**Hand-over after the visit: basket-stacking cell**

The customer makes small parts and moves them in wire baskets. Two people spend much of each shift stacking and unstacking these by hand. They want an enclosed automatic cell with its own infeed conveyor and a trolley that takes the stack away. It must also work in reverse, as an unstacker. They need one cell now. With similar enquiries I expect about six a year, each adapted to its buyer.

- **Baskets:** 300 x 300 x 75 mm, up to 15 kg each, often put down in twos, one on the other (30 kg). Each side has a 6 mm grab rail at the rim, 224 mm long and standing 11 mm out, on two stubs 212 mm apart. They arrive any way round.
- **Stack:** eight baskets, standing true within 3 mm for the next machine.
- **Pace:** one basket every 15 s, including the first on an empty trolley. The cell may stand still while people load it or change the trolley.
- **Place:** 2.3 m along the conveyor by 2.2 m, doors shut and trolley in, under a duct at 2.5 m. Empty mass up to 900 kg. Baskets and trolley use the same aisle.
- **Loading by hand:** between 750 and 1,000 mm above the floor.
- **Supplies:** 415 V three-phase with neutral, 3 kW; shop air at 6 bar.
- **Surroundings:** dusty hall, up to 35 °C.
- **Safety:** ISO 13857, ISO 13855 and IEC 60204-1. No basket may fall when air or power fails.
- **Cost:** £45,000 to build, controls included.

We are a small special-machine builder with a machine shop, sheet-metal and welding bays, and an electrical bench. Our usual subcontractors do castings, grinding, moulding, gears, laser cutting, heat treatment and finishes.

The designer's answer:

**What the baskets ask for**

A single basket weighs 150 N, a pair 300 N and a full stack 1,200 N. The grab rails are the only good hold on open wire, and they are on all four sides, so two opposed hooks work whichever way a basket arrives.

The slowest cycle is the first basket, which goes down to the empty trolley. That case sets the vertical stroke and the speeds.

**Fitting conveyor, stack and people into 2.3 x 2.2 m**

| Choice | Taken | Rejected, and why |
|---|---|---|
| Stack position | Beside the conveyor | In line behind it: the 490 mm trolley makes the 2,040 mm length about 2,530 mm, and the stack leaves by another aisle |
| Handling | Two straight servo axes | Six-axis arm: pays for four axes that the job doesn't use, against a £45,000 limit |
| Support | One beam along the closed left side | Portal over the station: a second beam with its own legs and rails to build and align, against a £45,000 limit |
| Belts | Two, 50 mm wide | One wide belt: its return run blocks anything rising from below |
| Picking | Raise the basket first | Cut the walls down: leaves the open hooks 9 mm above the guide strips; raised, they have 89 mm above the walls |

The trestles and lift stand bolt to a welded base. The cage carries none of the axes, so a knock on a door reaches them only through the base.

**Getting a basket out of a narrow trough**

The belts run at 876 mm between walls that reach 965 mm, both within the loading range. Acetal strips leave 305.4 mm between them, so a basket is centred within 2.7 mm.

Shut, the hooks measure 334 mm over their backs, the same as the space between the walls. They cannot work down there. A 260 x 200 mm table therefore rises between the belts, with 11 mm to the bed strips, and lifts a single basket 120 mm. Two eyes tell a pair from a single; the upper basket of a pair is taken with the table down.

The 80 mm cylinder gives 5,027 mm² x 0.6 MPa = 3.0 kN, far above even a pair's 300 N. It stands 80 mm off the table's middle, so a pair would put 300 N x 0.08 m = 24 N m on the guides. Four rods in 81 mm ball bushes take this: 6 N m a bush is about 150 N on each half, against some 800 N for a common 20 mm bush. Pilot check valves hold the table if air fails.

A stopper rises 26 mm above the belts. It drops before the lift moves, so the basket doesn't drag on its rubber pad.

**Holding on without air**

Each hook is 3.04 mm stainless sheet, 196 mm wide, and stands between the rail's stubs with 6 mm each side. Its upturned lip rises 4 mm above the rail's underside. The basket's weight seats the rail in the bend, so a hook at rest doesn't rely on air pressure to keep it there. An emergency stop dumps the air while the transfer brakes with up to 900 N. That limit isn't in the model yet and must be set in the drive, whose peak current, three times the rated, would allow some 1,400 N. On the estimated 70 kg, 900 N makes 12.9 m/s², and 15 kg x 12.9 = 193 N, with 15 N from the hook's and ram's own 1.2 kg, pushes one jaw open, while the other hook's lip, at 30°, resists with 75 N x tan 30° = 43 N and some friction. Each jaw cylinder therefore has a double pilot check valve on its back, which keeps 368 mm² x 0.6 MPa = 221 N on that jaw, with a vent for servicing.

**The two axes**

| Axis | Needed | Available |
|---|---|---|
| Transfer, 447.5 mm | About 70 kg moving (estimate); 470 N gives 6.7 m/s² | 1.27 N m x 10 / 25.45 mm, less losses = 470 N; 500 mm/s |
| Hoist, 785 mm | About 300 N with a full basket (estimate) | 2.4 N m x 2π / 10 mm x 0.9 = 1,350 N; 300 mm/s |

The hoist uses a ball screw, because a snapped belt would drop the load. At 10 mm lead it turns at 1,800 rpm; a 5 mm lead would need 3,600 rpm from a 3,000 rpm motor. Both servos have spring brakes.

The transfer can use a toothed belt because it runs level. A bearing under its drive pulley takes about two thirds of the 1,000 N belt pull off the gearbox shaft.

The beam is 152.4 x 101.6 mm tube with a 6.35 mm wall. A full basket hangs 520 mm from its centre, which makes 78 N m. Beam twist alone lowers the hooks by about 0.02 mm; trestles and bearings add to that. Two deep cheeks carry the gripper's moment up to the slide.

At transfer height the basket clears the conveyor wall by 36 mm.

**Conveyor drive**

Three pairs fill the belts and weigh 90 kg. At a friction of 0.3 they need 265 N x 0.058 m = 15 N m. The 0.37 kW gearmotor gives 70 N m, and an inverter is enough to control it.

The outer end rests on a post, which stands on an outrigger from the lift stand. All six feet stay under the base, and the trolley's path stays clear.

**A stack that stands true**

Eight rods, two at each corner, leave 1 mm of play a side; with 2 mm, two baskets could stand 4 mm out of line with each other. The rods are set against a 302 mm gauge, as their screw holes let each shift 0.5 mm. Eight baskets make 600 mm and the rods are 615 mm high, so the top basket is held too. Conical tips catch a basket up to 8 mm aside. Acetal guides steer the trolley in, and a latch keeps it there.

The trolley's near post passes under the conveyor guards. It ends level with its upper rail, 450 mm above the floor, which leaves 584 − 450 = 134 mm; a 570 mm post would leave 14 mm, and could crush a hand that lay on it.

**People at the open face**

The right face is open below 1,072 mm for baskets and trolley. Since the cell may rest during loading, a floor scanner replaces a guarded tunnel. Its field reaches 1,600 x 0.3 + 1,200 − 0.4 x 180 = 1,610 mm from the baskets' path.

The hooks pass 128 mm behind the hatch's mesh. ISO 13857 asks 200 mm for 40 mm square openings, so polycarbonate backs that mesh.

**Making six a year**

No piece justifies a mould or die, so adapting a cell to its buyer changes cut lengths, drill jigs and machine programs, not costly tooling.

| Pieces | Material | Process | What it asks of the shape |
|---|---|---|---|
| Base, trestles, lift stand | S235 | Sawn tube and laser-cut plate, welded, powder-coated | Square cuts, but for one mitred brace; pads under the thin deck for full M12 threads |
| Mast, rail seats, lift head plate | S235 | Welded, then ground | Grinding stock on the faces that align rails and bushes |
| Cage, doors, trolley frame, conveyor beams | 6063-T6 profile | Sawn, drilled, anodised | Slots and core threads replace most brackets |
| Cage panels and roof | DC01, 1.21 mm | Laser-cut, powder-coated | Flat sheets; the panels sit in gasketed slots |
| Carriage, slide, lift table, bearing housings | 6061-T6 | Laser-cut or sawn, then milled | Stock thicknesses, with bores and pockets reached from the faces |
| Hooks | 304 | Laser-cut, folded | One bend |
| Conveyor shafts | C45 | Turned, keyways milled | Steps falling towards each end |
| Guide strips | Acetal | Sawn with a tilted blade | One straight bevel |

Aluminium profile also helps the mass: about 2.0 kg/m against 3.5 kg/m for 40 x 40 x 3 mm steel tube, some 45 kg over 30 m of cage.

**Bought parts, cables and air**

We buy motors, drives, cylinders, rails, ball screw, bearings, castors, sensors, PLC and safety relay. Two energy chains serve the carriage and the slide. Most fixed leads run in a trunking on the deck, with power and signals apart; those of the two servo axes come down the rear trestle.

The IP54 cabinet has no fan: 120 W over 1.6 m² at 5.5 W/m²K warms it by 14 K. Its main switch is 608 mm above the floor.

**Building and servicing it**

1. Weld and level the base, then bolt on the trestles and beam.
2. Fit the transfer, air equipment and lift stand. Tighten the ball bushes once the rods have centred them.
3. Lower in the bench-built conveyor, then add the mast, hoist and gripper.
4. Stand the left cage wall with its posts. Hook on the rear, front and right walls in turn, drop each 30 mm and tighten. Add doors, roof and cabinet.
5. Wire the cell, set the scanner and teach the positions.

The lift cylinder slides out sideways under the conveyor; a slot in the head plate lets its rod pass. Jack screws tension all the belts.

**Check against the brief**

- **Space:** met; about 2,040 x 1,995 x 2,245 mm, within 2,300 x 2,200 x 2,500 mm.
- **Mass:** to be weighed. The estimate is 700 kg; adding up the pieces gives about 794 kg with nine empty baskets. Both are below 900 kg.
- **Baskets and stack size:** met for 15 kg, 30 kg pairs and eight high: the hoist has 1,350 N for about 300 N, the conveyor 70 N m for 15 N m, and the rods' tips, at 865 mm, stay under a basket carried at 1,001 mm.
- **True within 3 mm:** to be tested. Play is 1 mm either way from the middle, so two baskets can stand 2 x 1 = 2 mm out of line with each other. The rods stand free and may lean; 1 mm is left for that, to be tested at the eighth basket. The tips catch a basket only 8 mm aside, and one over 302 mm wide will jam, so measure the buyer's baskets first.
- **15 s:** to be tested. Moves at full speed add up to about 8.7 s for the first basket; with ramps, about 10 s.
- **Loading height and shared aisle:** met; belts at 876 mm, the upper basket of a pair set down at 951 mm, wall tops at 965 mm and 996 mm at the station's eyes, all between 750 and 1,000 mm.
- **Unstacking:** the axes and conveyor can run the steps backwards; to be tested.
- **Supplies:** met at rated load; motors and 24 V supply are rated at 1.76 kW in all, of 3 kW, with air at 6 bar.
- **35 °C and dust:** to be tested; about 49 °C inside the closed cabinet. Compare that with the limits of the drives, PLC and power supply before release; if one is lower, the cabinet needs a cooler or more wall.
- **Air or power failure:** the check valves keep 221 N on each jaw against 208 N, or 165 N with the other lip's help; to be tested with a full basket in the hooks, also while the transfer brakes at its hardest, and on the lift. If a jaw gives, lower the drive's limit. The hoist's spring brake must hold 300 N x 10 mm / 2π = 0.48 N m; confirm its rating.
- **Safety standards:** to be tested; the scanner distance depends on a measured 0.3 s stop, and the scanner's own measuring tolerance must be added to it.
- **£45,000:** not costed. Two servo axes, air for the short strokes, an inverter on the conveyor and stock sections serve it.

Trade-offs: the cell stops whenever someone loads it. The lift cylinder is off-centre and uses more air than the load requires. The hoist's flag passes 1.9 mm from its limit sensors, so it needs care at set-up.

design.py (build123d, millimetres) builds the pieces and their assembly, and ends with product, the parts list, where each made piece names the folder of its shop programs. Its other words: bodies: what moves as one, the first standing still; joins: how the copies of a body hold; joints: a tree, each at 0 in the pose drawn; after: joints that move first; loose: taken away before the rest moves; stops: copies that meet at the end of a range; couples: gears, screws, belts and cables; cables: drawn only; order: each copy with the way it comes from, and how far; show: about six seconds of the product at work; comes_out: pulls right out; carries: the load of its use; yearly: how many are made in a year; spec: the ratings, loads, sizes and flows of such a product; drives: what moves each axis; tools: tool points with their payload; unit: two parts of one bought reducer or screw. Part 1 of 7:

FILE: design.py
"""Enclosed basket-handling cell: twin-belt conveyor, lift, stopper and a two-axis gantry that stacks wire baskets on a trolley.

X runs along the conveyor, Y from the control face to the rear, Z up; the origin is on the floor under the front left corner.
"""

import functools
import itertools
import math
from collections import defaultdict
from contextlib import contextmanager

from build123d import *


X, Y, Z = Vector(1, 0, 0), Vector(0, 1, 0), Vector(0, 0, 1)
ORIGIN = Vector(0, 0, 0)


def grid(xs, ys, zs):
    """Every point that the given x, y and z values make."""
    return [Vector(p) for p in itertools.product(*(v if isinstance(v, (list, tuple, range)) else [v] for v in (xs, ys, zs)))]


def both(offset, middle=0):
    """Two values, one to each side of the middle."""
    return [middle - offset, middle + offset]


# ---------------------------------------------------------------- sizes

# Stock sheet and plate, by gauge and by fractions of an inch
GA18, GA16, GA14, GA13, GA11 = 1.21, 1.52, 1.9, 2.28, 3.04
IN1_8, IN3_16, IN1_4, IN3_8, IN1_2, IN5_8, IN3_4, IN5_4 = 3.175, 4.76, 6.35, 9.53, 12.7, 15.88, 19.05, 31.75
GROUND = 12.5  # half-inch steel, ground on one face after welding

# Metric screws: pitch, tap drill, clearance hole, counterbore, head and key
PITCH = {3: 0.5, 4: 0.7, 5: 0.8, 6: 1, 8: 1.25, 10: 1.5, 12: 1.75, 16: 2, 20: 1.5}  # M20 is the fine thread of the cylinder's rod
CORE = {3: 2.5, 4: 3.3, 5: 4.2, 6: 5, 8: 6.8, 10: 8.5, 12: 10.2, 16: 14, 20: 18.5}
CLEAR = {3: 3.4, 4: 4.5, 5: 5.5, 6: 6.6, 8: 9, 10: 11, 12: 13.5}
COUNTERBORE = {5: 10, 6: 11, 8: 15, 10: 18, 12: 20}
CAP_HEAD = {3: (5.5, 2.5), 4: (7, 3), 5: (8.5, 4), 6: (10, 5), 8: (13, 6), 10: (16, 8), 12: (18, 10)}
BUTTON_HEAD = {3: (5.7, 1.65, 2), 4: (7.6, 2.2, 2.5), 5: (9.5, 2.75, 3), 6: (10.5, 3.3, 4), 8: (14, 4.4, 5)}
SCREW_LENGTHS = (6, 8, 10, 12, 16, 20, 25, 30, 35, 40, 45, 50, 55, 60, 65, 70)
LEAD_IN = 0.5
EDGE_BREAK = 0.3  # on cut edges that a hand meets
WASHER, DOWEL = 1.6, (6, 24)
EYE_THREAD = (12, 1)

# Slotted profile 40 x 40, slot 8
BAR = 40
HALF = BAR / 2
SLOT, LIP, SLOT_DEPTH, BAR_CORNER = 8.2, 4.3, 12, 3
CORE_THREAD, KEY_HOLE = 24, 7  # end thread M8, and the hole through the crossing bar for its key
HEAD_HOLE, HOOK_IN = 15, 30  # a core screw's head enters a post's slot by this hole, so far from its place
PANEL_LAP, MESH_LAP, SQUEEZE = 6, 7, 0.8  # how far panels and mesh reach into the slots, and a panel into its gasket
MESH_WIRE, MESH_WIDE, MESH_HIGH = 4, 67, 58  # guard mesh with 40 mm openings, ISO 13857
MESH_STRIP = 8  # the edge strip's thickness, 0.2 under the slot's width

# Cage
WIDTH, DEPTH, HEIGHT = 1250, 1570, 2200
BASE_TOP = 150
CLEAR_X, CLEAR_Y = WIDTH - 2 * BAR, DEPTH - 2 * BAR
SILL_Z, TOP_Z = BASE_TOP + HALF, HEIGHT - HALF
WAIST_Z, CONTROL_RAIL_Z, MULLION_X = 1562, 1238, 800
LOW_RAIL_Z, MID_RAIL_Z, HATCH_MULLION_Y, DOOR_MULLION_Y = 1092, 1420, 715, 790
LOWER_BAY, UPPER_BAY = WAIST_Z - SILL_Z - BAR, TOP_Z - WAIST_Z - BAR
HATCH_BAY, DOOR_BAY = MID_RAIL_Z - LOW_RAIL_Z - BAR, TOP_Z - MID_RAIL_Z - BAR
LEFT_BAY, RIGHT_BAY = MULLION_X - HALF - BAR, WIDTH - BAR - MULLION_X - HALF
CONTROL_BAY, MESH_BAY = WAIST_Z - CONTROL_RAIL_Z - BAR, CONTROL_RAIL_Z - SILL_Z - BAR
SIDE_BAY, REAR_BAY = (CLEAR_Y - BAR) / 2, (CLEAR_X - BAR) / 2
RIGHT_UPPER_BAY, RIGHT_LOWER_BAY = DOOR_MULLION_Y - HALF - BAR, DEPTH - BAR - HATCH_MULLION_Y - HALF
SHORT_SILL, SILL_SCREWS_Y = 620, (130, 560)
ROOF_INSET = 8
ROOF_SCREWS = grid(both(WIDTH / 2 - HALF), [-500, 0, 500], GA18) + grid(both(300), both(DEPTH / 2 - HALF), GA18)
BEARER_SCREWS = grid([-450, 0, 450], 0, GA18)
ENTRIES_X, ENTRY_Z, ENTRY_WIDE, ENTRY_HIGH = (710, 860), 250, 90, 70  # cable entries in the rear wall, for signals and for power
JOINT_WIDE, JOINT_RISE, JOINT_SCREWS = 36, 63, (40, 68)
ANGLE_SCREW, ANGLE_THICK = 26, 5
STRIP_X, STRIP_LENGTH, STRIP_HIGH, NAME_PLATE = 625, 970, 42, (130, 36)

# Doors
DOOR_GAP, DOOR_SWING, CABINET_SWING = 4, 170, 192
HINGE_REACH = HALF + DOOR_GAP / 2
MAIN_DOOR = (LEFT_BAY - 2 * DOOR_GAP, LOWER_BAY - 2 * DOOR_GAP)
UPPER_DOOR = (DEPTH - BAR - DOOR_MULLION_Y - HALF - 2 * DOOR_GAP, DOOR_BAY - 2 * DOOR_GAP)
HATCH = (HATCH_MULLION_Y - HALF - BAR - 2 * DOOR_GAP, HATCH_BAY - 2 * DOOR_GAP)
MAIN_HINGES, UPPER_HINGES, HATCH_HINGES = (-512, 16, 544), (-274, 0, 274), both(78)
LEAF, HINGE_PIN_OUT = 5, 7
LONG_HINGE, SHORT_HINGE = (84, both(30)), (48, [0])  # height, and the screws of a leaf
HANDLE_SCREWS, HANDLE_OUT, HANDLE_FOOT = 56, 48, 8
PANE, PANE_SCREWS = (HATCH[0] - 2 * BAR + 5, HATCH[1] - 16), grid([-200, 0, 200], 0, both(HATCH[1] / 2 - HALF))
SWITCH_SCREWS, SWITCH_THICK, TARGET_THICK, SWITCH_GAP = 14, 20, 8, 1.5  # guard switches
DOOR_STOP, DOOR_STOP_TONGUE, MAIN_STOPS_Z = 48, (38, 26), (330, 1400)

# Control plate, from its middle
CONTROL_X, CONTROL_Z = MULLION_X + HALF + RIGHT_BAY / 2, (WAIST_Z + CONTROL_RAIL_Z) / 2
SCREEN_AT, SCREEN, SCREEN_CUTOUT, SCREEN_GLASS = Vector(16, 0, 60), (208, 132), (184, 112), (146, 84)
SCREEN_SCREWS = grid(both(98), 0, both(45))
BUTTON_HOLE = 22.3  # IEC 60947-5-1
BUTTON_X, BUTTON_Z = (-88, -20, 48, 116), (-44, -104)
RESET_AT = Vector(-129, 0, 65)

# Tower light, document display and the second stop
TOWER_OUT, TOWER_FOOT_Z, TOWER_Z, TOWER_TOP, TOWER_D = 40, 1862, 2086, 2245, 64
POLE_D, POLE_WALL, POLE_SOCKET, TOWER_SCREWS = 31.75, 1.5, 22, (-19, 38)
DISPLAY_Z, DISPLAY, DISPLAY_ANGLE, SLEEVE_PITCH = 1621, (356, 408), 54, 9
BRACKET_Z, BRACKET_SCREWS, SPINE_X, BUZZER_AT = 1693, both(22), 29, Vector(-36, 0, 29)
STOP_BOX_Y, STOP_BOX_Z, STOP_BOX, STOP_BOX_SCREWS = 1535, 1381, (44, 68, 66), both(25)

PANEL_X, LEAD_HOLE = WIDTH - HALF + SLOT / 2, 10
NOTICE, NOTICE_AT = (420, 297), Vector(PANEL_X, 199, 1885)
TOWER_LEAD, STOP_LEAD = Vector(PANEL_X, 75, 1838), Vector(PANEL_X, 1512, STOP_BOX_Z - 14)  # where their leads enter the cage

# Base
TUBE, TUBE_WALL, TUBE_CORNER = 57.15, IN3_16, 7
TAPPED_WALL = IN1_4  # of tubes that take M6 screws
BASE_Z = BASE_TOP - TUBE / 2
BLOCK_Z, FOOT_D, FOOT_PAD, FOOT_TOP, FOOT_STUD = 80, 88, 27, 76, 40
CROSS_Y = 640
FEET = grid([TUBE / 2, WIDTH - TUBE / 2], [TUBE / 2, CROSS_Y, DEPTH - TUBE / 2], 0)
END_BEAM, FRONT_BEAM, REAR_BEAM = WIDTH - 2 * TUBE, CROSS_Y - 1.5 * TUBE, DEPTH - CROSS_Y - 1.5 * TUBE
JOIST_X, BAY_JOIST_X = 480, 718
DECK_TOP = BASE_TOP + IN1_4
JACK_PAD_X, JACK_PAD = 796, 22
TAB, TAB_X, TAB_BOTTOM, TAB_SCREW_Z = (66, 114), (163, 1111), 70, 108
CRADLE, CRADLE_X, CRADLE_TAB = 377, (WIDTH - TUBE / 2, 460), 58
BOLT_PAD, EARTH_AT = 38.1, Vector(960, 1450, DECK_TOP)
CAGE_EARTH_X, CONVEYOR_EARTH_X, DOOR_EARTH, LUG_END = 1000, 1400, 60, Vector(-21, 0, 3.1)
CABINET_BEARER, CABINET_BEARER_LENGTH, CABINET_BEARERS_Y = 38.1, 770, (1680, 1840)
TRUNKING, TRUNKING_AT, TRUNKING_WALL, DIVIDER = (130, 1240, 50), Vector(574, 130, DECK_TOP), 1.2, 88  # on the deck
TRUNKING_SCREWS, TRUNKING_BEAD, SIDE_WAY, LID_GAP = grid(46, [70, 630, 1180], 0), (0.6, 4), (145, 240), (390, 580)  # from its front left corner
TRUNKING_SLOT = 12  # the middle screw locates it, and the outer two stand in slots of this length

# Trolley
TROLLEY_X, TROLLEY_Y, TROLLEY_Z = (780, 1230), (755, 1370), 155
TROLLEY_MID, TROLLEY_SPAN = sum(TROLLEY_Y) / 2, TROLLEY_Y[1] - TROLLEY_Y[0]
TROLLEY_POST, TROLLEY_RAIL_Z = 315, 430  # the near post ends level with its upper rail, and passes 134 under the conveyor's guards
TROLLEY_HANDLE_Z, UPRIGHT_Y = 950, 980  # behind the conveyor
CASTOR_Y, CASTOR_TRAIL, WHEEL_D, WHEEL_WIDE = 248, 16, 100, 32
CASTOR_SCREWS = grid(0, both(30), 0)
TROLLEY_BEARERS, TROLLEY_DECK, TROLLEY_DECK_SCREWS = 95, (360, 440), 190
STACK_ROD, STACK_ROD_TIP, STACK_ROD_SIDE, STACK_PLAY = (IN3_4, 615), (5, 25), 130, 1  # the rods are set against a 302 gauge
LATCH_Z, LATCH_REACH, LATCH_THICK, LATCH_WIDE = 134, 180, IN3_8, 36
LATCH_PIN, LATCH_PIN_IN, LATCH_SLOT, LATCH_SWING, LATCH_HUB, LATCH_PIVOT = 18, 16, 7, 100, 57, 12
LATCH_WASHER = GA16  # leaves the latch 0.95 of end play on the pivot's shoulder
BUFFER, SMALL_BUFFER = (28, 26), (22, 19)  # profile dampers, across and high
DOCK_X, DOCK_PLAY, DOCK_CLEAR = TROLLEY_X[0] - HALF, 1, (15, 6)  # the deck stands clear of the trolley's back and sides
DOCK_BLOCK, DOCK_BLOCKS_Y = (31.75, 50.8, 25.4), both(190, TROLLEY_MID)
DOCK_GUIDE, DOCK_GUIDE_X, DOCK_GUIDE_MITRE, DOCK_GUIDE_SCREWS = (IN5_4, IN3_4), (770, 1175), 60, (30, 180, 330)
TROLLEY_SWITCH_AT, CUBE_SCREWS = Vector(DOCK_X - 32, 1325, DECK_TOP), grid(0, both(12), 0)  # 12 behind the buffers' tips
TROLLEY_FLAG, TROLLEY_FLAG_Z, TROLLEY_FLAG_SCREWS = 80, (-12, 53), grid(0, both(30), 0)  # wide, and its edges from the back rail's slot
SCANNER, SCANNER_AT, SCANNER_SCREWS = (80, 45, 35), Vector(8, 70, 0), grid(both(28), 0, 0)  # under the outrigger's pad

# Conveyor
LINE_Y, AXIS_Z, DRIVE_X, IDLER_X = 615, 818, 1933, 765
FRAME_HALF, BEAM_HIGH, BEAM_SLOT, BEAM_SETBACK = 167, 100, 30, 65
BEAM_X, BEAM_LENGTH = IDLER_X + BEAM_SETBACK, DRIVE_X - IDLER_X - 2 * BEAM_SETBACK
TIES_X = (1450, 1740)
DRUM_D, DRUM_WIDE, DRUM_BOSS, BELT_WIDE, BELT_THICK = 110, 52, 3, 50, 3
BELT_Y = FRAME_HALF - DRUM_BOSS - DRUM_WIDE / 2
BELT_TOP = AXIS_Z + DRUM_D / 2 + BELT_THICK
BED_WIDE, BED_SCREWS = 54, (60, 519, 978)
SHAFT_D, SHAFT_BAR, DRUM_BORE, GEAR_SHAFT_D, SLIP = 25, 31.75, 28, 20, 0.03
DRUM_BEARING, TIGHT = (25, 52, 15), 0.02  # 6205, and what a seat for a ring or pin is under size
END_PLAY = 0.75  # behind each outer ring: the frame's width may stray without loading the balls
SHAFT_SHOULDER, SHAFT_END = FRAME_HALF - DRUM_BOSS - DRUM_WIDE, FRAME_HALF + DRUM_BEARING[2]
GEAR_SHOULDER, GEAR_SHAFT_END, GEAR_HUB_END = 203, 290, 319  # from the middle of the line
DRUM_KEY, GEAR_KEY, GEAR_KEY_Y = (8, 7, 40, 4), (6, 6, 50, 3.5), 245  # DIN 6885: wide, high, long, deep in the shaft
PLATE_NOSE, PLATE_TAIL, PLATE_HALF, TORQUE_PIN = 45, 160, 45, 75
BEARING_PLATE_SCREWS = grid([-100, -148], -IN3_4, both(BEAM_SLOT))
TORQUE_SCREWS = grid(both(25), IN1_4, both(25))
TAKE_UP_X, TAKE_UP, JACK_SCREW = 955, (31.75, 25.4, 82), 80  # 25 of travel
WALL_END, WALL_TOP, WALL_BOTTOM, WALL_RAISED = 1993, 965, 836, 864
WALL_SCREWS_X = (1082, 1204, 1326, 1570, 1692)
END_WALL_BOTTOM, END_FLANGE, END_SCREW_X, END_SCREWS_Z, END_LIP = 884, 24, 13, (910, 950), (14, 352)
NOSE_TOP, NOSE_R, NOSE_KINK, NOSE_SCREWS = 902, 70, 52, grid(0, both(130), 894)
GUARD_X, GUARD_BOTTOM, GUARD_SCREWS_X, GUARD_SLIT_X = (1530, 2000), 584, (1560, 1650, 1740), 1813
NIP_GUARD_X, NIP_GAP, NIP_SCREWS_X = (1540, 1946), 6, (1600, 1880)  # under the belts' return runs
ENTRY_EYE_X, STATION_EYE_X, EYES_Z, EYE_TONGUE = 1770, 880, (942, 978), 18  # one eye for each tier of baskets
CLIP_AT = (1524, 880)
SIDE_GUIDE, SIDE_GUIDE_Z, SIDE_GUIDE_BEVEL = (14.3, 41, 1), 884, 60  # thick, high and the land on its top
SIDE_GUIDES_X, SIDE_GUIDE_LENGTH, SIDE_GUIDE_SCREWS = (1120, 1680), 560, grid(both(75) + both(250), SIDE_GUIDE[0], 8)
COVER_X, COVER_HALF, COVER_SCREWS_Y = (1180, 1985), 109, both(70)  # between the belts
MOUNT_X, MOUNT_WIDE, MOUNT_Z, MOUNT_SCREWS_X = 1443, 144, (647, 892), 55
MOUNT_UPPER_Z, MOUNT_LOWER_Z, PACKER_BOTTOM, PACKER_SCREWS_X = (868, 827), (710, 667), 770, 23
MOTOR_Y, MOTOR_DROP, GEARBOX_HALF, GEAR_MOUNT = 352, 6, 52, 56

# Lift stand and outrigger
STATION_X, CYLINDER_X = 1000, 1080
SOLE_X, SOLE_Y, SOLE_TOP = (720, 1170), (380, 700), DECK_TOP + IN3_4
SOLE_BOLTS = grid([810, 1140], 402, 0) + grid([810, 960], 580, 0)
HEAD_X, HEAD_HALF, HEAD_Z = (745, 1335), FRAME_HALF, 722
HEAD_TOP = HEAD_Z + GROUND
COLUMN, COLUMNS_X, COLUMN_Y = (63.5, 76.2), (780, 1007), 487
RIB = (190, 160)
TIE_PLATE_X, TIE_PLATE_Z, TIE_WINDOW_Z, TIE_SCREWS_X = (990, 1335), (716, 798), (742, 766), (1010, 1255)
OUTRIGGER, OUTRIGGER_END, OUTRIGGER_Z = 50.8, 1652, 220
OUTRIGGER_Y = LINE_Y - FRAME_HALF - GA11 - IN5_8 + OUTRIGGER / 2
COLUMN_FACE = COLUMNS_X[1] + COLUMN[0] / 2
PAD_Z, PAD_X, PAD_HALF, PAD_SLOTS = OUTRIGGER_Z + OUTRIGGER / 2, (-36, 92), 100, grid(68, both(70), 0)
SUPPORT_X, SUPPORT_TOP, SUPPORT_GUSSET = 1500, 750, (55, 112)
POST_HEAD_Z = 650  # solid from here up, behind the mounting plate
BRACE, BRACE_END, BRACE_TOP, BRACE_FOOT, BRACE_GUSSET = 38.1, 1352, 495, 272, 64
BRACE_Y = OUTRIGGER_Y + (OUTRIGGER + BRACE) / 2

# Lift, ISO 15552 cylinder of 80 mm bore
PEDESTAL, PEDESTAL_TOP, FLANGE = 88.9, 378, (100, 152)
FLANGE_SCREWS, CYLINDER_SCREWS = grid(both(31.5), both(63), 0), grid(both(36), both(36), 0)
CYLINDER_Z, CYLINDER_SQUARE, CYLINDER_LENGTH, ROD_OUT = PEDESTAL_TOP + IN1_2 + IN5_8, 95, 253, 46
LIFT_STROKE, LIFT_IDLE = 125, 5  # at rest the table is 5 under the belts
FLOAT_LENGTH, FLOAT_STUD, ROD_NUT, PUSH_ROD_FLATS = 70, 36, 10, 31.75
ROD_SLOT = 26  # the slot lets the cylinder in and out under the conveyor
TABLE, TABLE_Z = (260, 200), BELT_TOP - IN3_4
GUIDES, GUIDE_D, GUIDE_LENGTH = grid(both(80), both(75), 0), 19.05, 325
SPIGOT, SPIGOT_SEAT = (12, 8), 10.5  # each rod stands in a reamed hole of the table
BUSH_D, BUSH_LENGTH, BUSH_FLANGE, BUSH_SCREWS = 31.75, 81, (55, 8), grid(both(15.2), both(15.2), 0)  # ball bushes, PCD 43

# Baskets, stopper and gripper
BASKET, BASKET_HIGH, BASKET_WIRE, GRAB_OUT, GRAB_WIRE, PAIR_X, STACKED = 300, 75, 4, 11, 6, 1474, 6
GRAB_HALF, GRAB_STUBS = 112, 106  # a grab rail on each side, so that a basket may come any way round
STOPPER = dict(bore=32, wide=112, thick=48, long=68, rods_at=39, stroke=30)  # guided cylinder
JAW = dict(bore=25, wide=93, thick=42, long=63, rods_at=32, stroke=25)  # guided cylinder
TOOL_PLATE = 12  # from the body to the face of a guided cylinder's plate, drawn in
STOPPER_BLOCK, STOPPER_PAD = (44.45, 100, 57.15), (70, 24)
STOPPER_X = STATION_X - BASKET / 2 - IN1_4 - STOPPER_BLOCK[0] / 2
STOPPER_FEET, STOPPER_SCREWS = grid(both(17), both(48), 0), grid(0, both(20), 0)
HOOK_Z, HOOK_WIDE, HOOK_BEND, HOOK_LIP = 1070, 196, 120, 7.5
HOOK_Y = BASKET / 2 + GRAB_OUT + GA11  # shut, a hook has the rail in its bend
JAW_Y = HOOK_Y - TOOL_PLATE - JAW["long"]
JAW_VALVE = (32, 46, 14)  # check valve on the back of each jaw's cylinder: high, wide and deep
GRIPPER_Z, GRIPPER = 1215, (100, 320)
WRIST_Z, WRIST_LONG, WRIST_SCREWS, WRIST_SLOT = GRIPPER_Z + IN5_8, 180, grid(both(28), both(45), 0), 6  # its slots set the gripper over the lift
JAW_FEET, HOOK_SCREWS = grid(0, both(17), [14, 49]), grid(both(12), both(18), 0)

# Gantry
TRESTLES_Y, TRESTLE_TOP, TRESTLE_HALF, TRESTLE_TUBE, TRESTLE_LEG, TRESTLE_LEG_X = (180, 1430), 1235, 80, 101.6, 76.2, -312
TRESTLE_FOOT_X, TRESTLE_HEAD_X, WEB_X, WEB_Z = (-385, 90), (-420, 64), (-340, 20), (230, 780)
TRESTLE_BOLTS, GANTRY_BOLTS = grid([-365, 70], both(55), 0), grid(both(30), both(66), 0)
GANTRY_X, GANTRY, GANTRY_Y = JOIST_X, (101.6, 152.4), (104, 1506)
GANTRY_FACE, GANTRY_BOTTOM = GANTRY_X + GANTRY[0] / 2, TRESTLE_TOP + IN1_2 + IN5_8
GANTRY_Z, GANTRY_TOP = GANTRY_BOTTOM + GANTRY[1] / 2, GANTRY_BOTTOM + GANTRY[1]
SEAT, SEAT_Y, RAIL_GAUGE, LEADS_OUT_Y = (GROUND, 31.75), 345, 50, 200
RAIL_LENGTH, RAIL_HIGH, RAIL_SEAT = 1060, 17.5, 9  # size 20 profile rail
RAIL_HOLES = range(20, RAIL_LENGTH, 60)
RUNNER, RUNNER_SCREWS = (30, 44, 77.5), (16, 18)  # size 20 block
TRANSFER_RANGE, HOIST_RANGE = (-100, 600), (-830, 30)  # to the buffers; the hoist works between -785 and 0
CARRIAGE_X, CARRIAGE_HALF, CARRIAGE_Z, CARRIAGE_RUNNERS = GANTRY_FACE + SEAT[0] + RUNNER[0], 110, (-80, 140), 62
MAST_SCREWS, MAST_DOWELS = grid(0, both(24), [-62, 0, 62]), grid(0, 0, both(68))
PULLEY_D, PULLEYS_Y, PULLEY_Z, DRIVE_BELT = 50.9, (330, 1450), GANTRY_TOP + 32, (25, 1.5)  # 32 teeth AT5
BRIDGE_HIGH, BRIDGE_LONG, BRIDGE_SCREWS = 50.8, 80, grid(both(39), both(28), 0)
PULLEY_BEARING = (25, 47, 12)  # 6005, under the drive pulley
GEAR_SCREWS, SERVO_400_SCREWS = grid(both(18.4), both(18.4), 0), grid(both(24.75), both(24.75), 0)  # PCD 52 and PCD 70
PLANETARY_LENGTH, TRANSFER_RATIO, HUB_SCREW = 85, 10, Vector(11.5, 5, 71.4)
IDLER_SCREWS, IDLER_SLOT, IDLER_HALF = grid(both(36), both(38), 0), (7, 19), 60
TENSIONER, TENSIONER_Y, TENSIONER_SCREWS = (96, 25.4), 1365, grid(both(36), 0, 0)
CLAMP, CLAMP_SCREWS, CLAMP_FIXING = (76.2, 50.8), grid(0, both(28), both(19)), grid(0, both(12), 0)
END_STOP, END_STOP_SCREWS, LIMIT_IN = (64, 50.8, 63.5), grid(0, both(16), both(22)), 45

# Hoist, from the back of the mast
MAST_X, MAST_Z, MAST_DEEP, MAST_GAUGE = CARRIAGE_X + IN5_8, 783, 65, 55
MAST_TUBE, MAST_PAD, MAST_END, MAST_NOTCH = (50.8, 31.75), (15.5, 160), 184, (34, 64)
MAST_LENGTH, MAST_TUBE_X = RAIL_LENGTH + 2 * GROUND, MAST_DEEP - SEAT[0] - MAST_TUBE[0] / 2
MAST_TOP, MAST_END_SCREWS, MAST_END_DOWELS = MAST_Z + MAST_LENGTH, grid(11, both(26), 0) + grid(50, both(82), 0), grid(18, both(82), 0)
SCREW_X, SCREW_LEAD, SCREW_BEARING, THRUST_SEAT = 60, 10, (15, 35, 11), 19  # 20 x 10 ball screw in 7202 and 6202 bearings
COUPLING_SCREWS, COUPLING_RISE = grid(14.5, 6, [9.5, 40.5]), 15
THRUST_BAR, HOIST_BUFFERS, FOOT_FLOAT = 101.6, grid(82, both(20), 0), 1
LANTERN, SERVO_750_SCREWS = (82.55, 76), grid(both(31.8), both(31.8), 0)  # PCD 90
THRUST_Z, SERVO_Z = MAST_TOP + IN5_4 - THRUST_SEAT, MAST_TOP + IN5_4 + LANTERN[1]
SLIDE_X, SLIDE_WIDE, SLIDE_HALF, SLIDE_BOTTOM = MAST_DEEP + RUNNER[0], 160, 90, HOOK_Z + 200
SLIDE_Z = MAST_Z + (MAST_LENGTH - sum(HOIST_RANGE)) / 2
SLIDE_RUNNERS, STRIKER = SLIDE_HALF - RUNNER[2] / 2, (22.225, 57, 25.4)
STRIKER_Z, STRIKER_SCREWS = MAST_TOP - SMALL_BUFFER[1] - HOIST_RANGE[1] - SLIDE_Z - STRIKER[2] / 2, grid(0, both(16), 0)
FLAG, FLAG_X, OVERRUN, LIMIT_LEADS_Z, MAST_GROMMET = 30, 49, 18, 1570, 13  # the cheek's flag reaches a limit sensor so far before the buffers
NUT_BRACKET, NUT_SCREWS, NUT_BRACKET_SCREWS = (57.15, 57.15, 40), grid(both(11.75), both(20.35), 0), grid(0, both(20), both(10))
CHEEK_SLIDE_Z, CHEEK_GRIPPER_X = [SLIDE_Z - 108 * k for k in range(5)], (-70, 0, 70)

# Energy chains
CHAIN_BRACKET, CHAIN_SCREWS, CHAIN_PITCH, CHAIN_BAND = (24, 100, 30), grid(0, both(40), 0), 12, 16
TRANSFER_WAYS, HOIST_WAYS = (6, 8, 6, 6, 9), (4, 4, 4, 6, 6)  # what each carries, side by side
CHAIN_X, CHAIN_R, CHAIN_FIXED_Y = 370, 75, LINE_Y + sum(TRANSFER_RANGE) / 2  # behind the beam
DRIVER_Z, DRIVER_WIDE, DRIVER_SCREWS = GANTRY_Z + CARRIAGE_Z[1], 64, grid(-IN5_8 / 2, both(20), 0)
TRAY_Z, TRAY_Y, TRAY = DRIVER_Z + IN1_4 - 2 * CHAIN_R, (440, 890), (50, 106, 17)  # flange, floor and lip
TRAY_SCREWS = grid(0, [-180, 0, 180], 36)
HOIST_CHAIN_Y, HOIST_CHAIN_Z, HOIST_BOW_Z = 152, (GANTRY_Z + 62, SLIDE_Z + SLIDE_RUNNERS), 1340  # beside the mast
WING_Y, WING_Z, CHAIN_ARM_SCREWS = HOIST_CHAIN_Y + CHAIN_BRACKET[1] / 2 + 3, 42, grid(0, [20, MAST_GAUGE], 0)

# Air equipment and cabinet
MANIFOLD_X, MANIFOLD_SCREWS, AIR_UNIT_X, AIR_UNIT_SCREWS = -205, grid(both(52), both(25), 0), -365, grid(0, both(50), 0)
AIR_INLET = Vector(GANTRY_X + AIR_UNIT_X + 4, 300, HEIGHT)
SENSOR_BOX, SENSOR_BOX_SCREWS, PLUG_HIGH = (160, 56, 24), grid(both(73), 0, 0), 25  # IEC 61076-2-101 sockets
SENSOR_PLUGS, TRUNK_PLUG = grid(range(-24, 55, 26), both(13), SENSOR_BOX[2]), Vector(-52, 0, SENSOR_BOX[2])
SERVICE_BOX_AT, DRIVER_BOX_AT = Vector(-35, 0, 237), Vector(-86, 0, IN1_4)
SERVICE_X, SERVICE_Z, SERVICE_SCREWS = (-130, 60), (1205, 1520), grid([-110, 0], 0, 0)
CABINET, CABINET_X, CABINET_Y, CABINET_DOOR = (800, 300, 600), 845, 1610, 20
CABINET_Z, CABINET_FEET_X = BASE_TOP + CABINET_BEARER, both(330)
BACKPLATE, BACKPLATE_AT, BACKPLATE_SCREWS = (740, 460), Vector(0, 16, 350), grid(both(355), IN3_16, both(215))
BACKPLATE_HOLE = 7  # ISO 273 coarse, for the M6 screws in the cabinet's studs
DIN_RAILS, DIN_LENGTH, DIN_SCREWS = (Vector(-170, IN3_16, 150), Vector(170, IN3_16, 150), Vector(-170, IN3_16, -80)), 330, both(150)  # EN 60715
DUCTS_Z, DUCT_LENGTH, DUCT_SCREWS, DUCT_SLOTS = (50, -195), 660, both(300), range(-312, 313, 24)
DRIVES_X, DRIVE_Z, DRIVE_SCREWS = (70, 170, 270), -75, both(80)
DRIVE_CASES = {"Inverter": (72, 140), "Transfer drive": (50, 150), "Hoist drive": (66, 170)}  # wide and deep
MODULES = {  # wide, high, deep
    "Breaker": (72, 85, 75),
    "Contactor": (45, 80, 95),
    "Power supply": (62, 124, 120),
    "Safety relay": (45, 100, 115),
    "Plc": (130, 100, 80),
    "Io module": (70, 100, 80),
    "Branch protector": (42, 90, 110),
    "Terminal strip": (260, 100, 80),
    "Earth bar": (200, 14, 22),
}
EARTH_BAR_AT, EARTH_BAR_SCREWS = Vector(-170, IN3_16, -152), grid(both(92), 0, 0)
ISOLATOR_AT, ISOLATOR, ISOLATOR_SCREWS = Vector(-CABINET[0] / 2, 200, 420), (55, 48), grid(0, both(18), both(18))  # over 600 from the floor, IEC 60204-1
EARTH_BOSS, BONDED_SEAL = 8, 1.2
CABINET_EARTH, CABINET_DOOR_EARTH = Vector(-330, 180, GA16 + EARTH_BOSS), Vector(-300, CABINET[1] + CABINET_DOOR - GA16 - EARTH_BOSS, 170)
INLET_FLANGE, INLET_GASKET, INLET_GAP = 72, 1.5, 1.2  # its gasket, free and squeezed
INLET_AT, INLET_SCREWS = Vector(-CABINET[0] / 2, 150, 90), grid(0, both(28), both(28))

# Materials and finishes
STEEL, SHEET, STAINLESS, ALU, EXTRUDED = "mild steel S235", "steel DC01", "stainless steel 304", "aluminium 6061-T6", "aluminium 6063-T6"
GREY_GREEN, BEIGE, BLACK, SLATE = "#8c9082 paint", "#aeac9a paint", "#2b2b2d paint", "#56656e paint"
ANODISED, ZINC, BLACK_PLASTIC, YELLOW = "aluminium", "zinc steel", "#1c1c1e plastic", "#e2b812 plastic"


# ---------------------------------------------------------------- features

PIECES = {}
DRILLED = []  # the holes of the piece being built, for its drill jig and mill program
FOLDED = []  # the legs and bends of the sheet being built, for its flat
CUT = Mode.SUBTRACT


def title(maker):
    return maker.__name__.removeprefix("make_").replace("_", " ").capitalize()


def made(material, finish, **more):
    """Lists a piece that the shop makes."""
    def listed(maker):
        PIECES[title(maker)] = dict(folder=maker.__name__.removeprefix("make_"), material=material, finish=finish, **more)
        return functools.cache(maker)
    return listed


def bought(name, finish, **more):
    """Lists a piece that is bought."""
    def listed(maker):
        PIECES[title(maker)] = dict(bought=name, finish=finish, **more)
        return functools.cache(maker)
    return listed


def threads(points, into, d, depth, male=False, pitch=None):
    """The threads of a bought piece."""
    return [{"male": male, "d": d, "pitch": pitch or PITCH[d], "from": tuple(p), "to": tuple(p + into * depth)} for p in points]


def shifted(points, by):
    return [p + Vector(by) for p in points]


def block(xs, ys, zs, mode=Mode.ADD, corner=0, edges=Axis.Z):
    """A box between the given faces, its edges along one axis rounded."""
    low, high = zip(*(sorted(v) for v in (xs, ys, zs)))
    box = Solid.make_box(*(b - a for a, b in zip(low, high)), Plane(low))
    add(box.fillet(corner, box.edges().filter_by(edges)) if corner else box, mode=mode)


def rods(points, along, d, length, mode=Mode.ADD):
    with Locations(*[Plane(p, z_dir=along) for p in points]):
        Cylinder(d / 2, length, align=(Align.CENTER, Align.CENTER, Align.MIN), mode=mode)


def cones(points, into, d, depth):
    """45 degree mouths of diameter d."""
    with Locations(*[Plane(p, z_dir=into) for p in points]):
        Cone(d / 2, d / 2 - depth, depth, align=(Align.CENTER, Align.CENTER, Align.MIN), mode=CUT)


def prism(plane, outline, thickness, corner=0, mode=Mode.ADD):
    """An outline of points (u, v) or (u, v, radius), extruded toward +X, +Y or +Z."""
    with BuildSketch() as sketch:
        Polygon(*[p[:2] for p in outline], align=None)
        for u, v, radius in [(*p, corner)[:3] for p in outline]:
            if radius:
                fillet(sketch.vertices().sort_by_distance((u, v, 0))[0], radius)
    extrude(plane * sketch.sketch, thickness, dir=[abs(c) for c in plane.z_dir], mode=mode)


def break_edges(piece, across):
    """A flat sheet's outline and windows, broken on both faces, or a sawn bar's section at both ends."""
    faces = piece.faces().sort_by(across)
    outlines = [wire for wire in faces[0].wires() + faces[-1].wires() if len(wire.edges()) > 1]
    chamfer([edge for wire in outlines for edge in wire.edges()], EDGE_BREAK)


def break_rim(sheet, thickness):
    """A folded sheet's cut faces, broken on both sides."""
    rim = sheet.faces().filter_by(lambda face: any(math.isclose(edge.length, thickness, abs_tol=0.01) for edge in face.edges()))
    chamfer(rim.edges().filter_by(lambda edge: edge.length > thickness + 0.01 or edge.geom_type == GeomType.CIRCLE), EDGE_BREAK)


def oblong(us, vs):
    return [(us[0], vs[0]), (us[1], vs[0]), (us[1], vs[1]), (us[0], vs[1])]


def turned(outline, axis=Z, at=ORIGIN, mode=Mode.ADD):
    """An outline of points (diameter, distance along the axis), revolved."""
    across = X if abs(axis.X) < 0.5 else Y
    with BuildSketch(Plane(at, x_dir=across, z_dir=across.cross(axis))) as sketch:
        Polygon(*[(d / 2, s) for d, s in outline], align=None)
    revolve(sketch.sketch, Axis(at, axis), mode=mode)


def slots(points, into, along, wide, long, depth):
    """Round-ended slots, their length overall."""
    with BuildSketch(*[Plane(p, x_dir=along, z_dir=into) for p in points]) as sketch:
        SlotOverall(long, wide)
    extrude(sketch.sketch, depth, dir=into, mode=CUT)


def drill(points, into, d, depth, **how):
    rods(points, into, d, depth, CUT)
    DRILLED.extend(dict(at=p, into=into, d=d, depth=depth, **how) for p in points)


def tap(points, into, size, depth, blind=False, **how):
    """Tapped holes; a blind one is drilled three pitches deeper."""
    drill(points, into, size, depth, tap=size, blind=blind, **how)
    if blind:
        rods(points, into, CORE[size], depth + 3 * PITCH[size], CUT)


def counterbore(points, into, size, depth):
    """Clearance holes that sink a cap screw's head 0.5 under the face."""
    drill(points, into, CLEAR[size], depth)
    drill(points, into, COUNTERBORE[size], size + 0.5, flat=True)


def countersink(points, into, size, depth, sunk=0):
    """Clearance holes for ISO 10642 heads, which lie so far under the face."""
    mouth = 2.24 * size + 2 * sunk
    drill(points, into, CLEAR[size], depth, sink=mouth)
    cones(points, into, mouth, (mouth - CLEAR[size]) / 2)


def seat(points, into, d, depth, **how):
    """Reamed or bored holes with a lead-in."""
    drill(points, into, d, depth, fit=True, sink=d + 2 * LEAD_IN, **how)
    cones(points, into, d + 2 * LEAD_IN, LEAD_IN)


def folded(plane, start, heading, legs, thickness, width):
    """Sheet on the left of a path of straights and bends (angle, inside radius), extruded along the plane's normal."""
    FOLDED.append(dict(plane=plane, start=start, heading=heading, legs=legs, thickness=thickness, width=width))
    point, way = Vector(start), X.rotate(Axis.Z, heading)
    with BuildSketch(plane) as sketch:
        with BuildLine():
            Line(point, point + Z.cross(way) * thickness)
            for leg in legs:
                sides = [point, point + Z.cross(way) * thickness]
                if isinstance(leg, tuple):
                    angle, radius = leg
                    pivot = point + Z.cross(way) * (radius + thickness if angle > 0 else -radius)
                    for side in sides:
                        ThreePointArc(*[pivot + (side - pivot).rotate(Axis.Z, angle * part) for part in (0, 0.5, 1)])
                    point, way = pivot + (point - pivot).rotate(Axis.Z, angle), way.rotate(Axis.Z, angle)
                else:
                    for side in sides:
                        Line(side, side + way * leg)
                    point += way * leg
            Line(point, point + Z.cross(way) * thickness)
        make_face()
    extrude(sketch.sketch, width, dir=plane.z_dir)


def square_to(axis):
    """The plane of a stock section: X: y, z; Y: z, x; Z: x, y."""
    return Plane(ORIGIN, x_dir=Vector(axis.Z, axis.X, axis.Y), z_dir=axis)


def tube(axis, length, wide=TUBE, high=None, wall=TUBE_WALL):
    """Rectangular steel tube from the origin along the axis."""
    with BuildSketch(square_to(axis)) as sketch:
        RectangleRounded(wide, high or wide, TUBE_CORNER)
        RectangleRounded(wide - 2 * wall, (high or wide) - 2 * wall, TUBE_CORNER - wall, mode=CUT)
    extrude(sketch.sketch, length, dir=axis)


@functools.cache
def slotted_section(high=BAR):
    """The 40 mm profile, or a taller one with a second slot in each side and a chamber between them."""
    reach = (high - BAR) / 2
    flank = [(SLOT / 2, HALF + 1), (SLOT / 2, HALF - LIP), (10, HALF - LIP), (10, 12.5), (5.5, HALF - SLOT_DEPTH)]
    with BuildSketch() as sketch:
        RectangleRounded(BAR, high, BAR_CORNER)
        for centre, turns in ((reach, (-90, 0, 90)), (-reach, (90, 180, 270))) if reach else ((0, (0, 90, 180, 270)),):
            with Locations(*[Location((0, centre), turn) for turn in turns]):
                Polygon(*[(-u, v) for u, v in flank], *flank[::-1], align=None, mode=CUT)
            with Locations(*[Location((0, centre), turn) for turn in (turns[:2] if reach else turns)]):
                Polygon((12, 12), (18, 12), (18, 16.5), (16.5, 18), (12, 18), align=None, mode=CUT)
            with Locations((0, centre)):
                Circle(CORE[8] / 2, mode=CUT)
        if reach:
            Rectangle(BAR - 6, 2 * reach - 26, mode=CUT)
    return sketch.sketch


def profile(axis, length, ends=(0, 1), keys=()):
    """Slotted profile from the origin along the axis: the core tapped M8 at the given ends, and key holes at (distance, across)."""
    extrude(square_to(axis) * slotted_section(), length, dir=axis)
    for end in ends:
        drill([axis * length * end], axis * (1 - 2 * end), 8, CORE_THREAD, tap=8, blind=True, cored=True)
    for distance, across in keys:
        drill([axis * distance + across * HALF], -across, KEY_HOLE, BAR)


def pane(wide, high, thickness=GA18):
    """A panel for an opening of the cage, its outer face on y = 0."""
    prism(Plane.XZ, oblong(both(wide / 2 + PANEL_LAP), both(high / 2 + PANEL_LAP)), thickness, 2)


def gasket(wide, high, thickness=GA18):
    """The strip that fills the slot behind a panel and beyond its edge, all round; the panel squeezes it."""
    # four lengths from the reel, drawn as one closed frame
    block(both(wide / 2 + SLOT_DEPTH), (0, SLOT), both(high / 2 + SLOT_DEPTH))
    block(both(wide / 2 + PANEL_LAP - SQUEEZE), (0, thickness - SQUEEZE), both(high / 2 + PANEL_LAP - SQUEEZE), CUT)
    block(both(wide / 2), (0, SLOT), both(high / 2), CUT)


def mesh(wide, high):
    """Two crossing layers of wire in an edge strip that slides into the slots round an opening."""
    block(both(wide / 2 + SLOT_DEPTH), both(MESH_STRIP / 2, SLOT / 2), both(high / 2 + SLOT_DEPTH))
    block(both(wide / 2 + LIP), (0, SLOT), both(high / 2 + LIP), CUT)
    half, top, wires = wide / 2 + MESH_LAP, high / 2 + MESH_LAP, []
    count = int(half / MESH_WIDE + top / MESH_HIGH) + 1
    for layer, step in itertools.product((-1, 1), range(-count, count)):
        slope, offset = layer * MESH_HIGH / MESH_WIDE, (step + 0.5) * MESH_HIGH
        low, up = sorted((z - offset) / slope for z in (-top, top))
        ends = [Vector(x, SLOT / 2 + layer * 0.45 * MESH_WIRE, offset + slope * x) for x in (max(low, -half), min(up, half))]
        if ends[1].X - ends[0].X > MESH_WIDE / 2 + 5:
            wires.append(Solid.make_cylinder(MESH_WIRE / 2, (ends[1] - ends[0]).length, Plane(ends[0], x_dir=Y * layer, z_dir=ends[1] - ends[0])))
    add(wires)


def belt_loop(plane, centres, d, thickness, wide):
    """An endless belt round two wheels of diameter d that lie on the plane's x."""
    with BuildSketch(plane) as sketch:
        with Locations((centres / 2, 0)):
            SlotCenterToCenter(centres, d + 2 * thickness)
            SlotCenterToCenter(centres, d, mode=CUT)
    extrude(sketch.sketch, wide / 2, both=True)


# ---------------------------------------------------------------- standard parts

@functools.cache
def make_cap_screw(d, length):
    head, key = CAP_HEAD[d]
    with BuildPart() as screw:
        turned([(0, -length), (d - 1, -length), (d, 0.5 - length), (d, 0), (head, 0), (head, 0.9 * d), (head - 0.2 * d, d), (0, d)])
        with BuildSketch(Plane.XY.offset(d)):
            RegularPolygon(key / 2, 6, major_radius=False)
        extrude(amount=-0.55 * d, mode=CUT)
    return screw.part


@functools.cache
def make_button_screw(d, length):
    head, high, key = BUTTON_HEAD[d]
    with BuildPart() as screw:
        turned([(0, -length), (d - 1, -length), (d, 0.5 - length), (d, 0), (head, 0), (head, 0.15 * high), (0.85 * head, 0.55 * high), (1.25 * key, high), (0, high)])
        with BuildSketch(Plane.XY.offset(high)):
            RegularPolygon(key / 2, 6, major_radius=False)
        extrude(amount=-0.6 * high, mode=CUT)
    return screw.part


@functools.cache
def make_countersunk_screw(d, length):
    with BuildPart() as screw:
        turned([(0, -length), (d - 1, -length), (d, 0.5 - length), (d, -0.62 * d), (2.24 * d, 0), (0, 0)])
        with BuildSketch():
            RegularPolygon(BUTTON_HEAD[d][2] / 2, 6, major_radius=False)
        extrude(amount=-0.4 * d, mode=CUT)
    return screw.part


@functools.cache
def make_set_screw(d, length):
    with BuildPart() as screw:
        turned([(0, -length), (d - 1.2, -length), (d, 0.6 - length), (d, 0), (0, 0)])
        with BuildSketch():
            RegularPolygon(d / 4, 6, major_radius=False)
        extrude(amount=-0.5 * d, mode=CUT)
    return screw.part


def hexagon(across, high, at=ORIGIN, axis=Z):
    with BuildSketch(Plane(at, z_dir=axis)) as sketch:
        RegularPolygon(across / 2, 6, major_radius=False)
    extrude(sketch.sketch, high, dir=axis)


def hammer_nut(size):
    """Drops through the slot and locks behind its lips by a quarter turn; z = 0 is the profile's face, x lies along the slot."""
    rods([Z * -LIP], -Z, 18, 3.2)
    block(both(3.9), both(9), (-SLOT_DEPTH, 0), Mode.INTERSECT)
    rods([Z * -LIP], Z, 7.8, 3.3)
    rods([ORIGIN], -Z, size, SLOT_DEPTH, CUT)


@bought("serrated hammer nut M6 for slot 8", ZINC, grams=3, threads=threads([Z * -1], -Z, 6, 6.5))
def make_slot_nut():
    with BuildPart() as nut:
        hammer_nut(6)
    return nut.part


@bought(f"ISO4017 M8x{JACK_SCREW}", ZINC)
def make_jack_screw():
    with BuildPart() as screw:
        hexagon(13, 5.3)
        turned([(0, -JACK_SCREW), (6.8, -JACK_SCREW), (8, 0.6 - JACK_SCREW), (8, 0), (0, 0)])
    return screw.part


@bought("ISO4032 M8", ZINC)
def make_lock_nut():
    with BuildPart() as nut:
        hexagon(13, 6.8)
        rods([ORIGIN], Z, 8, 6.8, CUT)
    return nut.part


@bought("ISO4032 M6", ZINC)
def make_tensioner_nut():
    with BuildPart() as nut:
        hexagon(10, 5.2)
        rods([ORIGIN], Z, 6, 5.2, CUT)
    return nut.part


@bought("ISO10511 M4", ZINC)
def make_sheet_nut():
    with BuildPart() as nut:
        hexagon(7, 3.2)
        rods([ORIGIN], Z, 6.6, 5)
        rods([ORIGIN], Z, 4, 5, CUT)
    return nut.part


@bought("ISO4035 M20x1.5", ZINC)
def make_rod_nut():
    with BuildPart() as nut:
        hexagon(30, ROD_NUT)
        rods([ORIGIN], Z, 20, ROD_NUT, CUT)
    return nut.part


@bought("bonded sealing washer M6, steel with a nitrile lip", ZINC, material=STEEL)
def make_bonded_seal():
    with BuildPart() as washer:
        ring(6.7, 11, BONDED_SEAL)
    return washer.part


@bought("ISO7089 M8", ZINC)
def make_washer():
    with BuildPart() as washer:
        ring(8.4, 16, WASHER)
    return washer.part


@bought("ring terminal M6 for 4 mm2", "tin", material="copper")
def make_earth_lug():
    with BuildPart() as lug:
        rods([ORIGIN], Z, 12, 1)
        block((-14, 0), both(2), (0, 1))
        rods([Vector(-11, 0, 3.1)], -X, 6, 10)
        rods([ORIGIN], Z, 6.4, 1, CUT)
    return lug.part


def ring(bore, outside, wide):
    turned([(bore, 0), (outside, 0), (outside, wide), (bore, wide)])


def damper(d, high):
    """A barrel of co-polyester on an M6 stud."""
    turned([(0, -10), (6, -10), (6, 0), (0.8 * d, 0), (d, 0.3 * high), (d, 0.7 * high), (0.8 * d, high), (0, high)])


DAMPER_STUD = threads([ORIGIN], -Z, 6, 10, male=True)


@bought("profile damper 28 x 26 with M6 stud, 29 J in 12 mm", "black rubber", material="TPE", threads=DAMPER_STUD)
def make_buffer():
    with BuildPart() as buffer:
        damper(*BUFFER)
    return buffer.part


@bought("profile damper 22 x 19 with M6 stud, 11 J in 9 mm", "black rubber", material="TPE", threads=DAMPER_STUD)
def make_small_buffer():
    with BuildPart() as buffer:
        damper(*SMALL_BUFFER)
    return buffer.part


# ---------------------------------------------------------------- base

LEVELLER = "levelling mount M16 with 88 mm rubber pad, 1000 kg"


@bought(LEVELLER, "#e0ae10 paint", grams=650, threads=threads([Z * FOOT_TOP], Z, 16, FOOT_STUD, male=True))
def make_foot_cup():
    with BuildPart() as cup:
        turned([(0, FOOT_PAD), (FOOT_D, FOOT_PAD), (FOOT_D, FOOT_TOP), (0, FOOT_TOP)])
        fillet(cup.edges().group_by(Axis.Z)[-1], 6)
        rods([Z * FOOT_TOP], Z, 16, FOOT_STUD)
    return cup.part

@bought(LEVELLER, "black rubber", material="rubber NBR", grams=180)
def make_foot_pad():
    with BuildPart() as pad:
        turned([(0, 0), (FOOT_D - 3, 0), (FOOT_D, 3), (FOOT_D - 3, FOOT_PAD), (0, FOOT_PAD)])
    return pad.part


@made(STEEL, GREY_GREEN)
def make_foot_block():
    with BuildPart() as foot:
        block(both(TUBE / 2), both(TUBE / 2), (0, BASE_TOP - BLOCK_Z))
        tap([ORIGIN], Z, 16, FOOT_STUD + 8, blind=True)
    return foot.part


@made(STEEL, GREY_GREEN)
def make_end_beam():
    with BuildPart() as beam:
        tube(X, END_BEAM, wall=TAPPED_WALL)
        tap(grid([x - TUBE for x in TAB_X], -TUBE / 2, TAB_SCREW_Z - BASE_Z), Y, 6, TAPPED_WALL)
    return beam.part


@made(STEEL, GREY_GREEN)
def make_cross_beam():
    with BuildPart() as beam:
        tube(X, END_BEAM)
    return beam.part


@made(STEEL, GREY_GREEN)
def make_front_joist():
    with BuildPart() as beam:
        tube(Y, FRONT_BEAM, wall=IN1_8)
        break_edges(beam, Axis.Y)
    return beam.part


@made(STEEL, GREY_GREEN)
def make_rear_joist():
    with BuildPart() as beam:
        tube(Y, REAR_BEAM, wall=IN1_8)
        break_edges(beam, Axis.Y)
    return beam.part


@made(STEEL, GREY_GREEN)
def make_left_front_beam():
    with BuildPart() as beam:
        tube(Y, FRONT_BEAM, wall=TAPPED_WALL)
        tap(grid(-TUBE / 2, FRONT_BEAM / 2, TAB_SCREW_Z - BASE_Z), X, 6, TAPPED_WALL)
    return beam.part


@made(STEEL, GREY_GREEN)
def make_left_rear_beam():
    with BuildPart() as beam:
        tube(Y, REAR_BEAM, wall=TAPPED_WALL)
        tap(grid(-TUBE / 2, REAR_BEAM / 2, TAB_SCREW_Z - BASE_Z), X, 6, TAPPED_WALL)
    return beam.part


@made(STEEL, GREY_GREEN)
def make_right_beam():
    with BuildPart() as beam:
        tube(Y, FRONT_BEAM, wall=TAPPED_WALL)
        tap(grid(TUBE / 2 - HALF, [y - TUBE for y in SILL_SCREWS_Y], TUBE / 2), -Z, 6, TAPPED_WALL)
    return beam.part


@made(STEEL, GREY_GREEN)
def make_latch_block():
    with BuildPart() as foot:
        block(both(TUBE / 2), both(TUBE / 2), (0, BASE_TOP - BLOCK_Z))
        tap([ORIGIN], Z, 16, FOOT_STUD, blind=True)
        tap(grid(TUBE / 2, 0, LATCH_Z - BLOCK_Z), -X, 10, 19, blind=True)
        seat(grid(TUBE / 2, -LATCH_PIN, LATCH_Z - BLOCK_Z), -X, 6 - TIGHT, LATCH_PIN_IN + 1, blind=True)
        turned([(0, -LATCH_PIN_IN - 1), (5.8, -LATCH_PIN_IN - 1), (0, -LATCH_PIN_IN - 2.7)], X, Vector(TUBE / 2, -LATCH_PIN, LATCH_Z - BLOCK_Z), CUT)
    return foot.part


@made(STEEL, GREY_GREEN)
def make_jack_pad():
    with BuildPart() as pad:
        block(both(TUBE / 2), both(TUBE / 2), (-JACK_PAD, 0))
    return pad.part


@made(STEEL, GREY_GREEN)
def make_bolt_pad():
    """Gives the deck a full thread."""
    with BuildPart() as pad:
        block(both(BOLT_PAD / 2), both(BOLT_PAD / 2), (-IN5_8, 0))
        tap([ORIGIN], -Z, 12, IN5_8)
    return pad.part


DOCK_GUIDES = [Pos(DOCK_GUIDE_X[0], y + side * (HALF + DOCK_PLAY + DOCK_GUIDE[0] / 2), DECK_TOP + DOCK_GUIDE[1] / 2) * Rot(90 + 90 * side, 0, 0) for y, side in zip(TROLLEY_Y, (-1, 1))]
DOCK_GUIDE_HOLES = [grid([DOCK_GUIDE_X[0] + x for x in DOCK_GUIDE_SCREWS], at.position.Y, 0) for at in DOCK_GUIDES]


@made(STEEL, GREY_GREEN)
def make_deck():
    """Notched for the trolley; the origin is that of the cell, on the base."""
    near, far = TROLLEY_Y[0] - HALF - DOCK_CLEAR[1], TROLLEY_Y[1] + HALF + DOCK_CLEAR[1]
    left, right, front, rear, end = BAR + 5, WIDTH - BAR - 5, BAR + 5, DEPTH - BAR - 5, DOCK_X - DOCK_CLEAR[0]
    bolts = SOLE_BOLTS + [p + Vector(GANTRY_X, y, 0) for y in TRESTLES_Y for p in TRESTLE_BOLTS]
    with BuildPart() as deck:
        prism(Plane.XY, [(left, front, 20), (right, front, 20), (right, near - 34), (right - 60, near), (end, near), (end, far), (right - 60, far), (right, far + 34), (right, rear, 20), (left, rear, 20)], IN1_4)
        drill(bolts, Z, CLEAR[12], IN1_4)
        tap(shifted(CUBE_SCREWS, TROLLEY_SWITCH_AT - Z * BASE_TOP), -Z, 5, IN1_4)
        tap(shifted([EARTH_AT] + shifted(TRUNKING_SCREWS, TRUNKING_AT), Z * -BASE_TOP) + shifted(sum(DOCK_GUIDE_HOLES, []), Z * IN1_4), -Z, 6, IN1_4)
        break_edges(deck, Axis.Z)
    return deck.part


@made(STEEL, GREY_GREEN)
def make_dock_block():
    """Carries one of the two buffers that stop the trolley, above the slot of its back rail."""
    deep, wide, high = DOCK_BLOCK
    with BuildPart() as stop:
        block((-deep, 0), both(wide / 2), (0, high))
        tap([Z * high / 2], -X, 6, 13, blind=True)
    return stop.part


@made("acetal (POM)", BLACK_PLASTIC)
def make_dock_guide():
    """Steers the trolley's side rail; its mitred end leads it in. Turned over, it serves the other side."""
    (wide, high), length = DOCK_GUIDE, DOCK_GUIDE_X[1] - DOCK_GUIDE_X[0]
    run = wide / 2 * math.tan(math.radians(DOCK_GUIDE_MITRE))
    with BuildPart() as strip:
        prism(Plane.XY.offset(-high / 2), [(0, -wide / 2), (length + run, -wide / 2), (length - run, wide / 2), (0, wide / 2)], high)
        for side in (-1, 1):
            countersink(grid(DOCK_GUIDE_SCREWS, 0, side * high / 2), Z * -side, 6, high / 2)
    return strip.part


@bought("steel cable trunking 130 x 50 with a divider, 1240 long", ZINC, material=SHEET)
def make_trunking():
    """Signal leads and air tubes lie left of the divider, the motor's conduit right of it."""
    (wide, long, high), wall, (bead, bead_high) = TRUNKING, TRUNKING_WALL, TRUNKING_BEAD
    with BuildPart() as channel:
        block((0, wide), (0, long), (0, high))
        block((-bead, wide + bead), (0, long), (high - bead_high, high))
        for xs in ((wall, DIVIDER), (DIVIDER + wall, wide - wall)):
            block(xs, (0, long), (wall, high), CUT)
        block((0, wall), SIDE_WAY, (10, high - 8), CUT, 4, Axis.X)
        rods([TRUNKING_SCREWS[1]], Z, CLEAR[6], wall, CUT)
        slots(TRUNKING_SCREWS[::2], Z, Y, CLEAR[6], TRUNKING_SLOT, wall)
    return channel.part


def trunking_lid(ys):
    """Its lips snap under the trunking's beads."""
    (wide, _, high), wall, (bead, bead_high) = TRUNKING, TRUNKING_WALL, TRUNKING_BEAD
    block((-bead - wall, wide + bead + wall), ys, (high - bead_high - 3, high + wall))
    block((-bead, wide + bead), ys, (high - bead_high, high), CUT)
    block((0, wide), ys, (0, high), CUT)


@bought("snap-on lid for steel cable trunking 130, 390 long", ZINC, material=SHEET)
def make_front_trunking_lid():
    with BuildPart() as lid:
        trunking_lid((0, LID_GAP[0]))
    return lid.part


@bought("snap-on lid for steel cable trunking 130, 660 long", ZINC, material=SHEET)
def make_rear_trunking_lid():
    with BuildPart() as lid:
        trunking_lid((LID_GAP[1], TRUNKING[1]))
    return lid.part


@made(STEEL, GREY_GREEN)
def make_tab():
    with BuildPart() as tab:
        prism(Plane.XZ.offset(IN3_8), oblong(both(TAB[0] / 2), (0, TAB[1])), IN3_8, 3)
        countersink(grid(0, -IN3_8, [TAB_SCREW_Z - TAB_BOTTOM, SILL_Z - TAB_BOTTOM]), Y, 6, IN3_8)
    return tab.part


@made(STEEL, GREY_GREEN)
def make_cradle_arm():
    with BuildPart() as arm:
        tube(Y, CRADLE, wall=TAPPED_WALL)
        chamfer(arm.faces().sort_by(Axis.Y)[-1].edges(), EDGE_BREAK)
        tap(grid(TUBE / 2, CRADLE_TAB, TAB_SCREW_Z - BASE_Z), -X, 6, TAPPED_WALL)
    return arm.part


@made(STEEL, GREY_GREEN)
def make_cabinet_bearer():
    with BuildPart() as bearer:
        tube(X, CABINET_BEARER_LENGTH, CABINET_BEARER, wall=TAPPED_WALL)
        tap(grid([CABINET_X + x - CRADLE_X[1] + TUBE / 2 for x in CABINET_FEET_X], 0, CABINET_BEARER / 2), -Z, 6, TAPPED_WALL)
        break_edges(bearer, Axis.X)
    return bearer.part


@made(STEEL, GREY_GREEN)
def make_cabinet_fender():
    with BuildPart() as fender:
        prism(Plane.YZ, [(-TUBE, 0), (-25, 0), (0, 20), (0, CABINET_Z + CABINET[2] - TAB_BOTTOM), (-TUBE, CABINET_Z + CABINET[2] - TAB_BOTTOM)], IN1_4, 4)
        break_edges(fender, Axis.X)
    return fender.part


# ---------------------------------------------------------------- cage

def post(across_x, across_y, inward, rise):
    """A key hole for each rail's core screw; above or below it, in the slot that faces the rail, the hole that lets the head in."""
    profile(Z, HEIGHT - BASE_TOP, (), [(z - BASE_TOP, X) for z in across_x] + [(z - BASE_TOP, Y) for z in across_y])
    for levels, way in zip((across_x, across_y), inward):
        drill([way * HALF + Z * (z + rise - BASE_TOP) for z in levels if BASE_TOP < z + rise < HEIGHT], -way, HEAD_HOLE, LIP + 1, shallow=True)


@made(EXTRUDED, ANODISED)
def make_left_post():
    with BuildPart() as bar:
        post((SILL_Z, WAIST_Z, TOP_Z), (SILL_Z, WAIST_Z, TOP_Z), (X, Y), HOOK_IN)
        break_edges(bar, Axis.Z)
    return bar.part
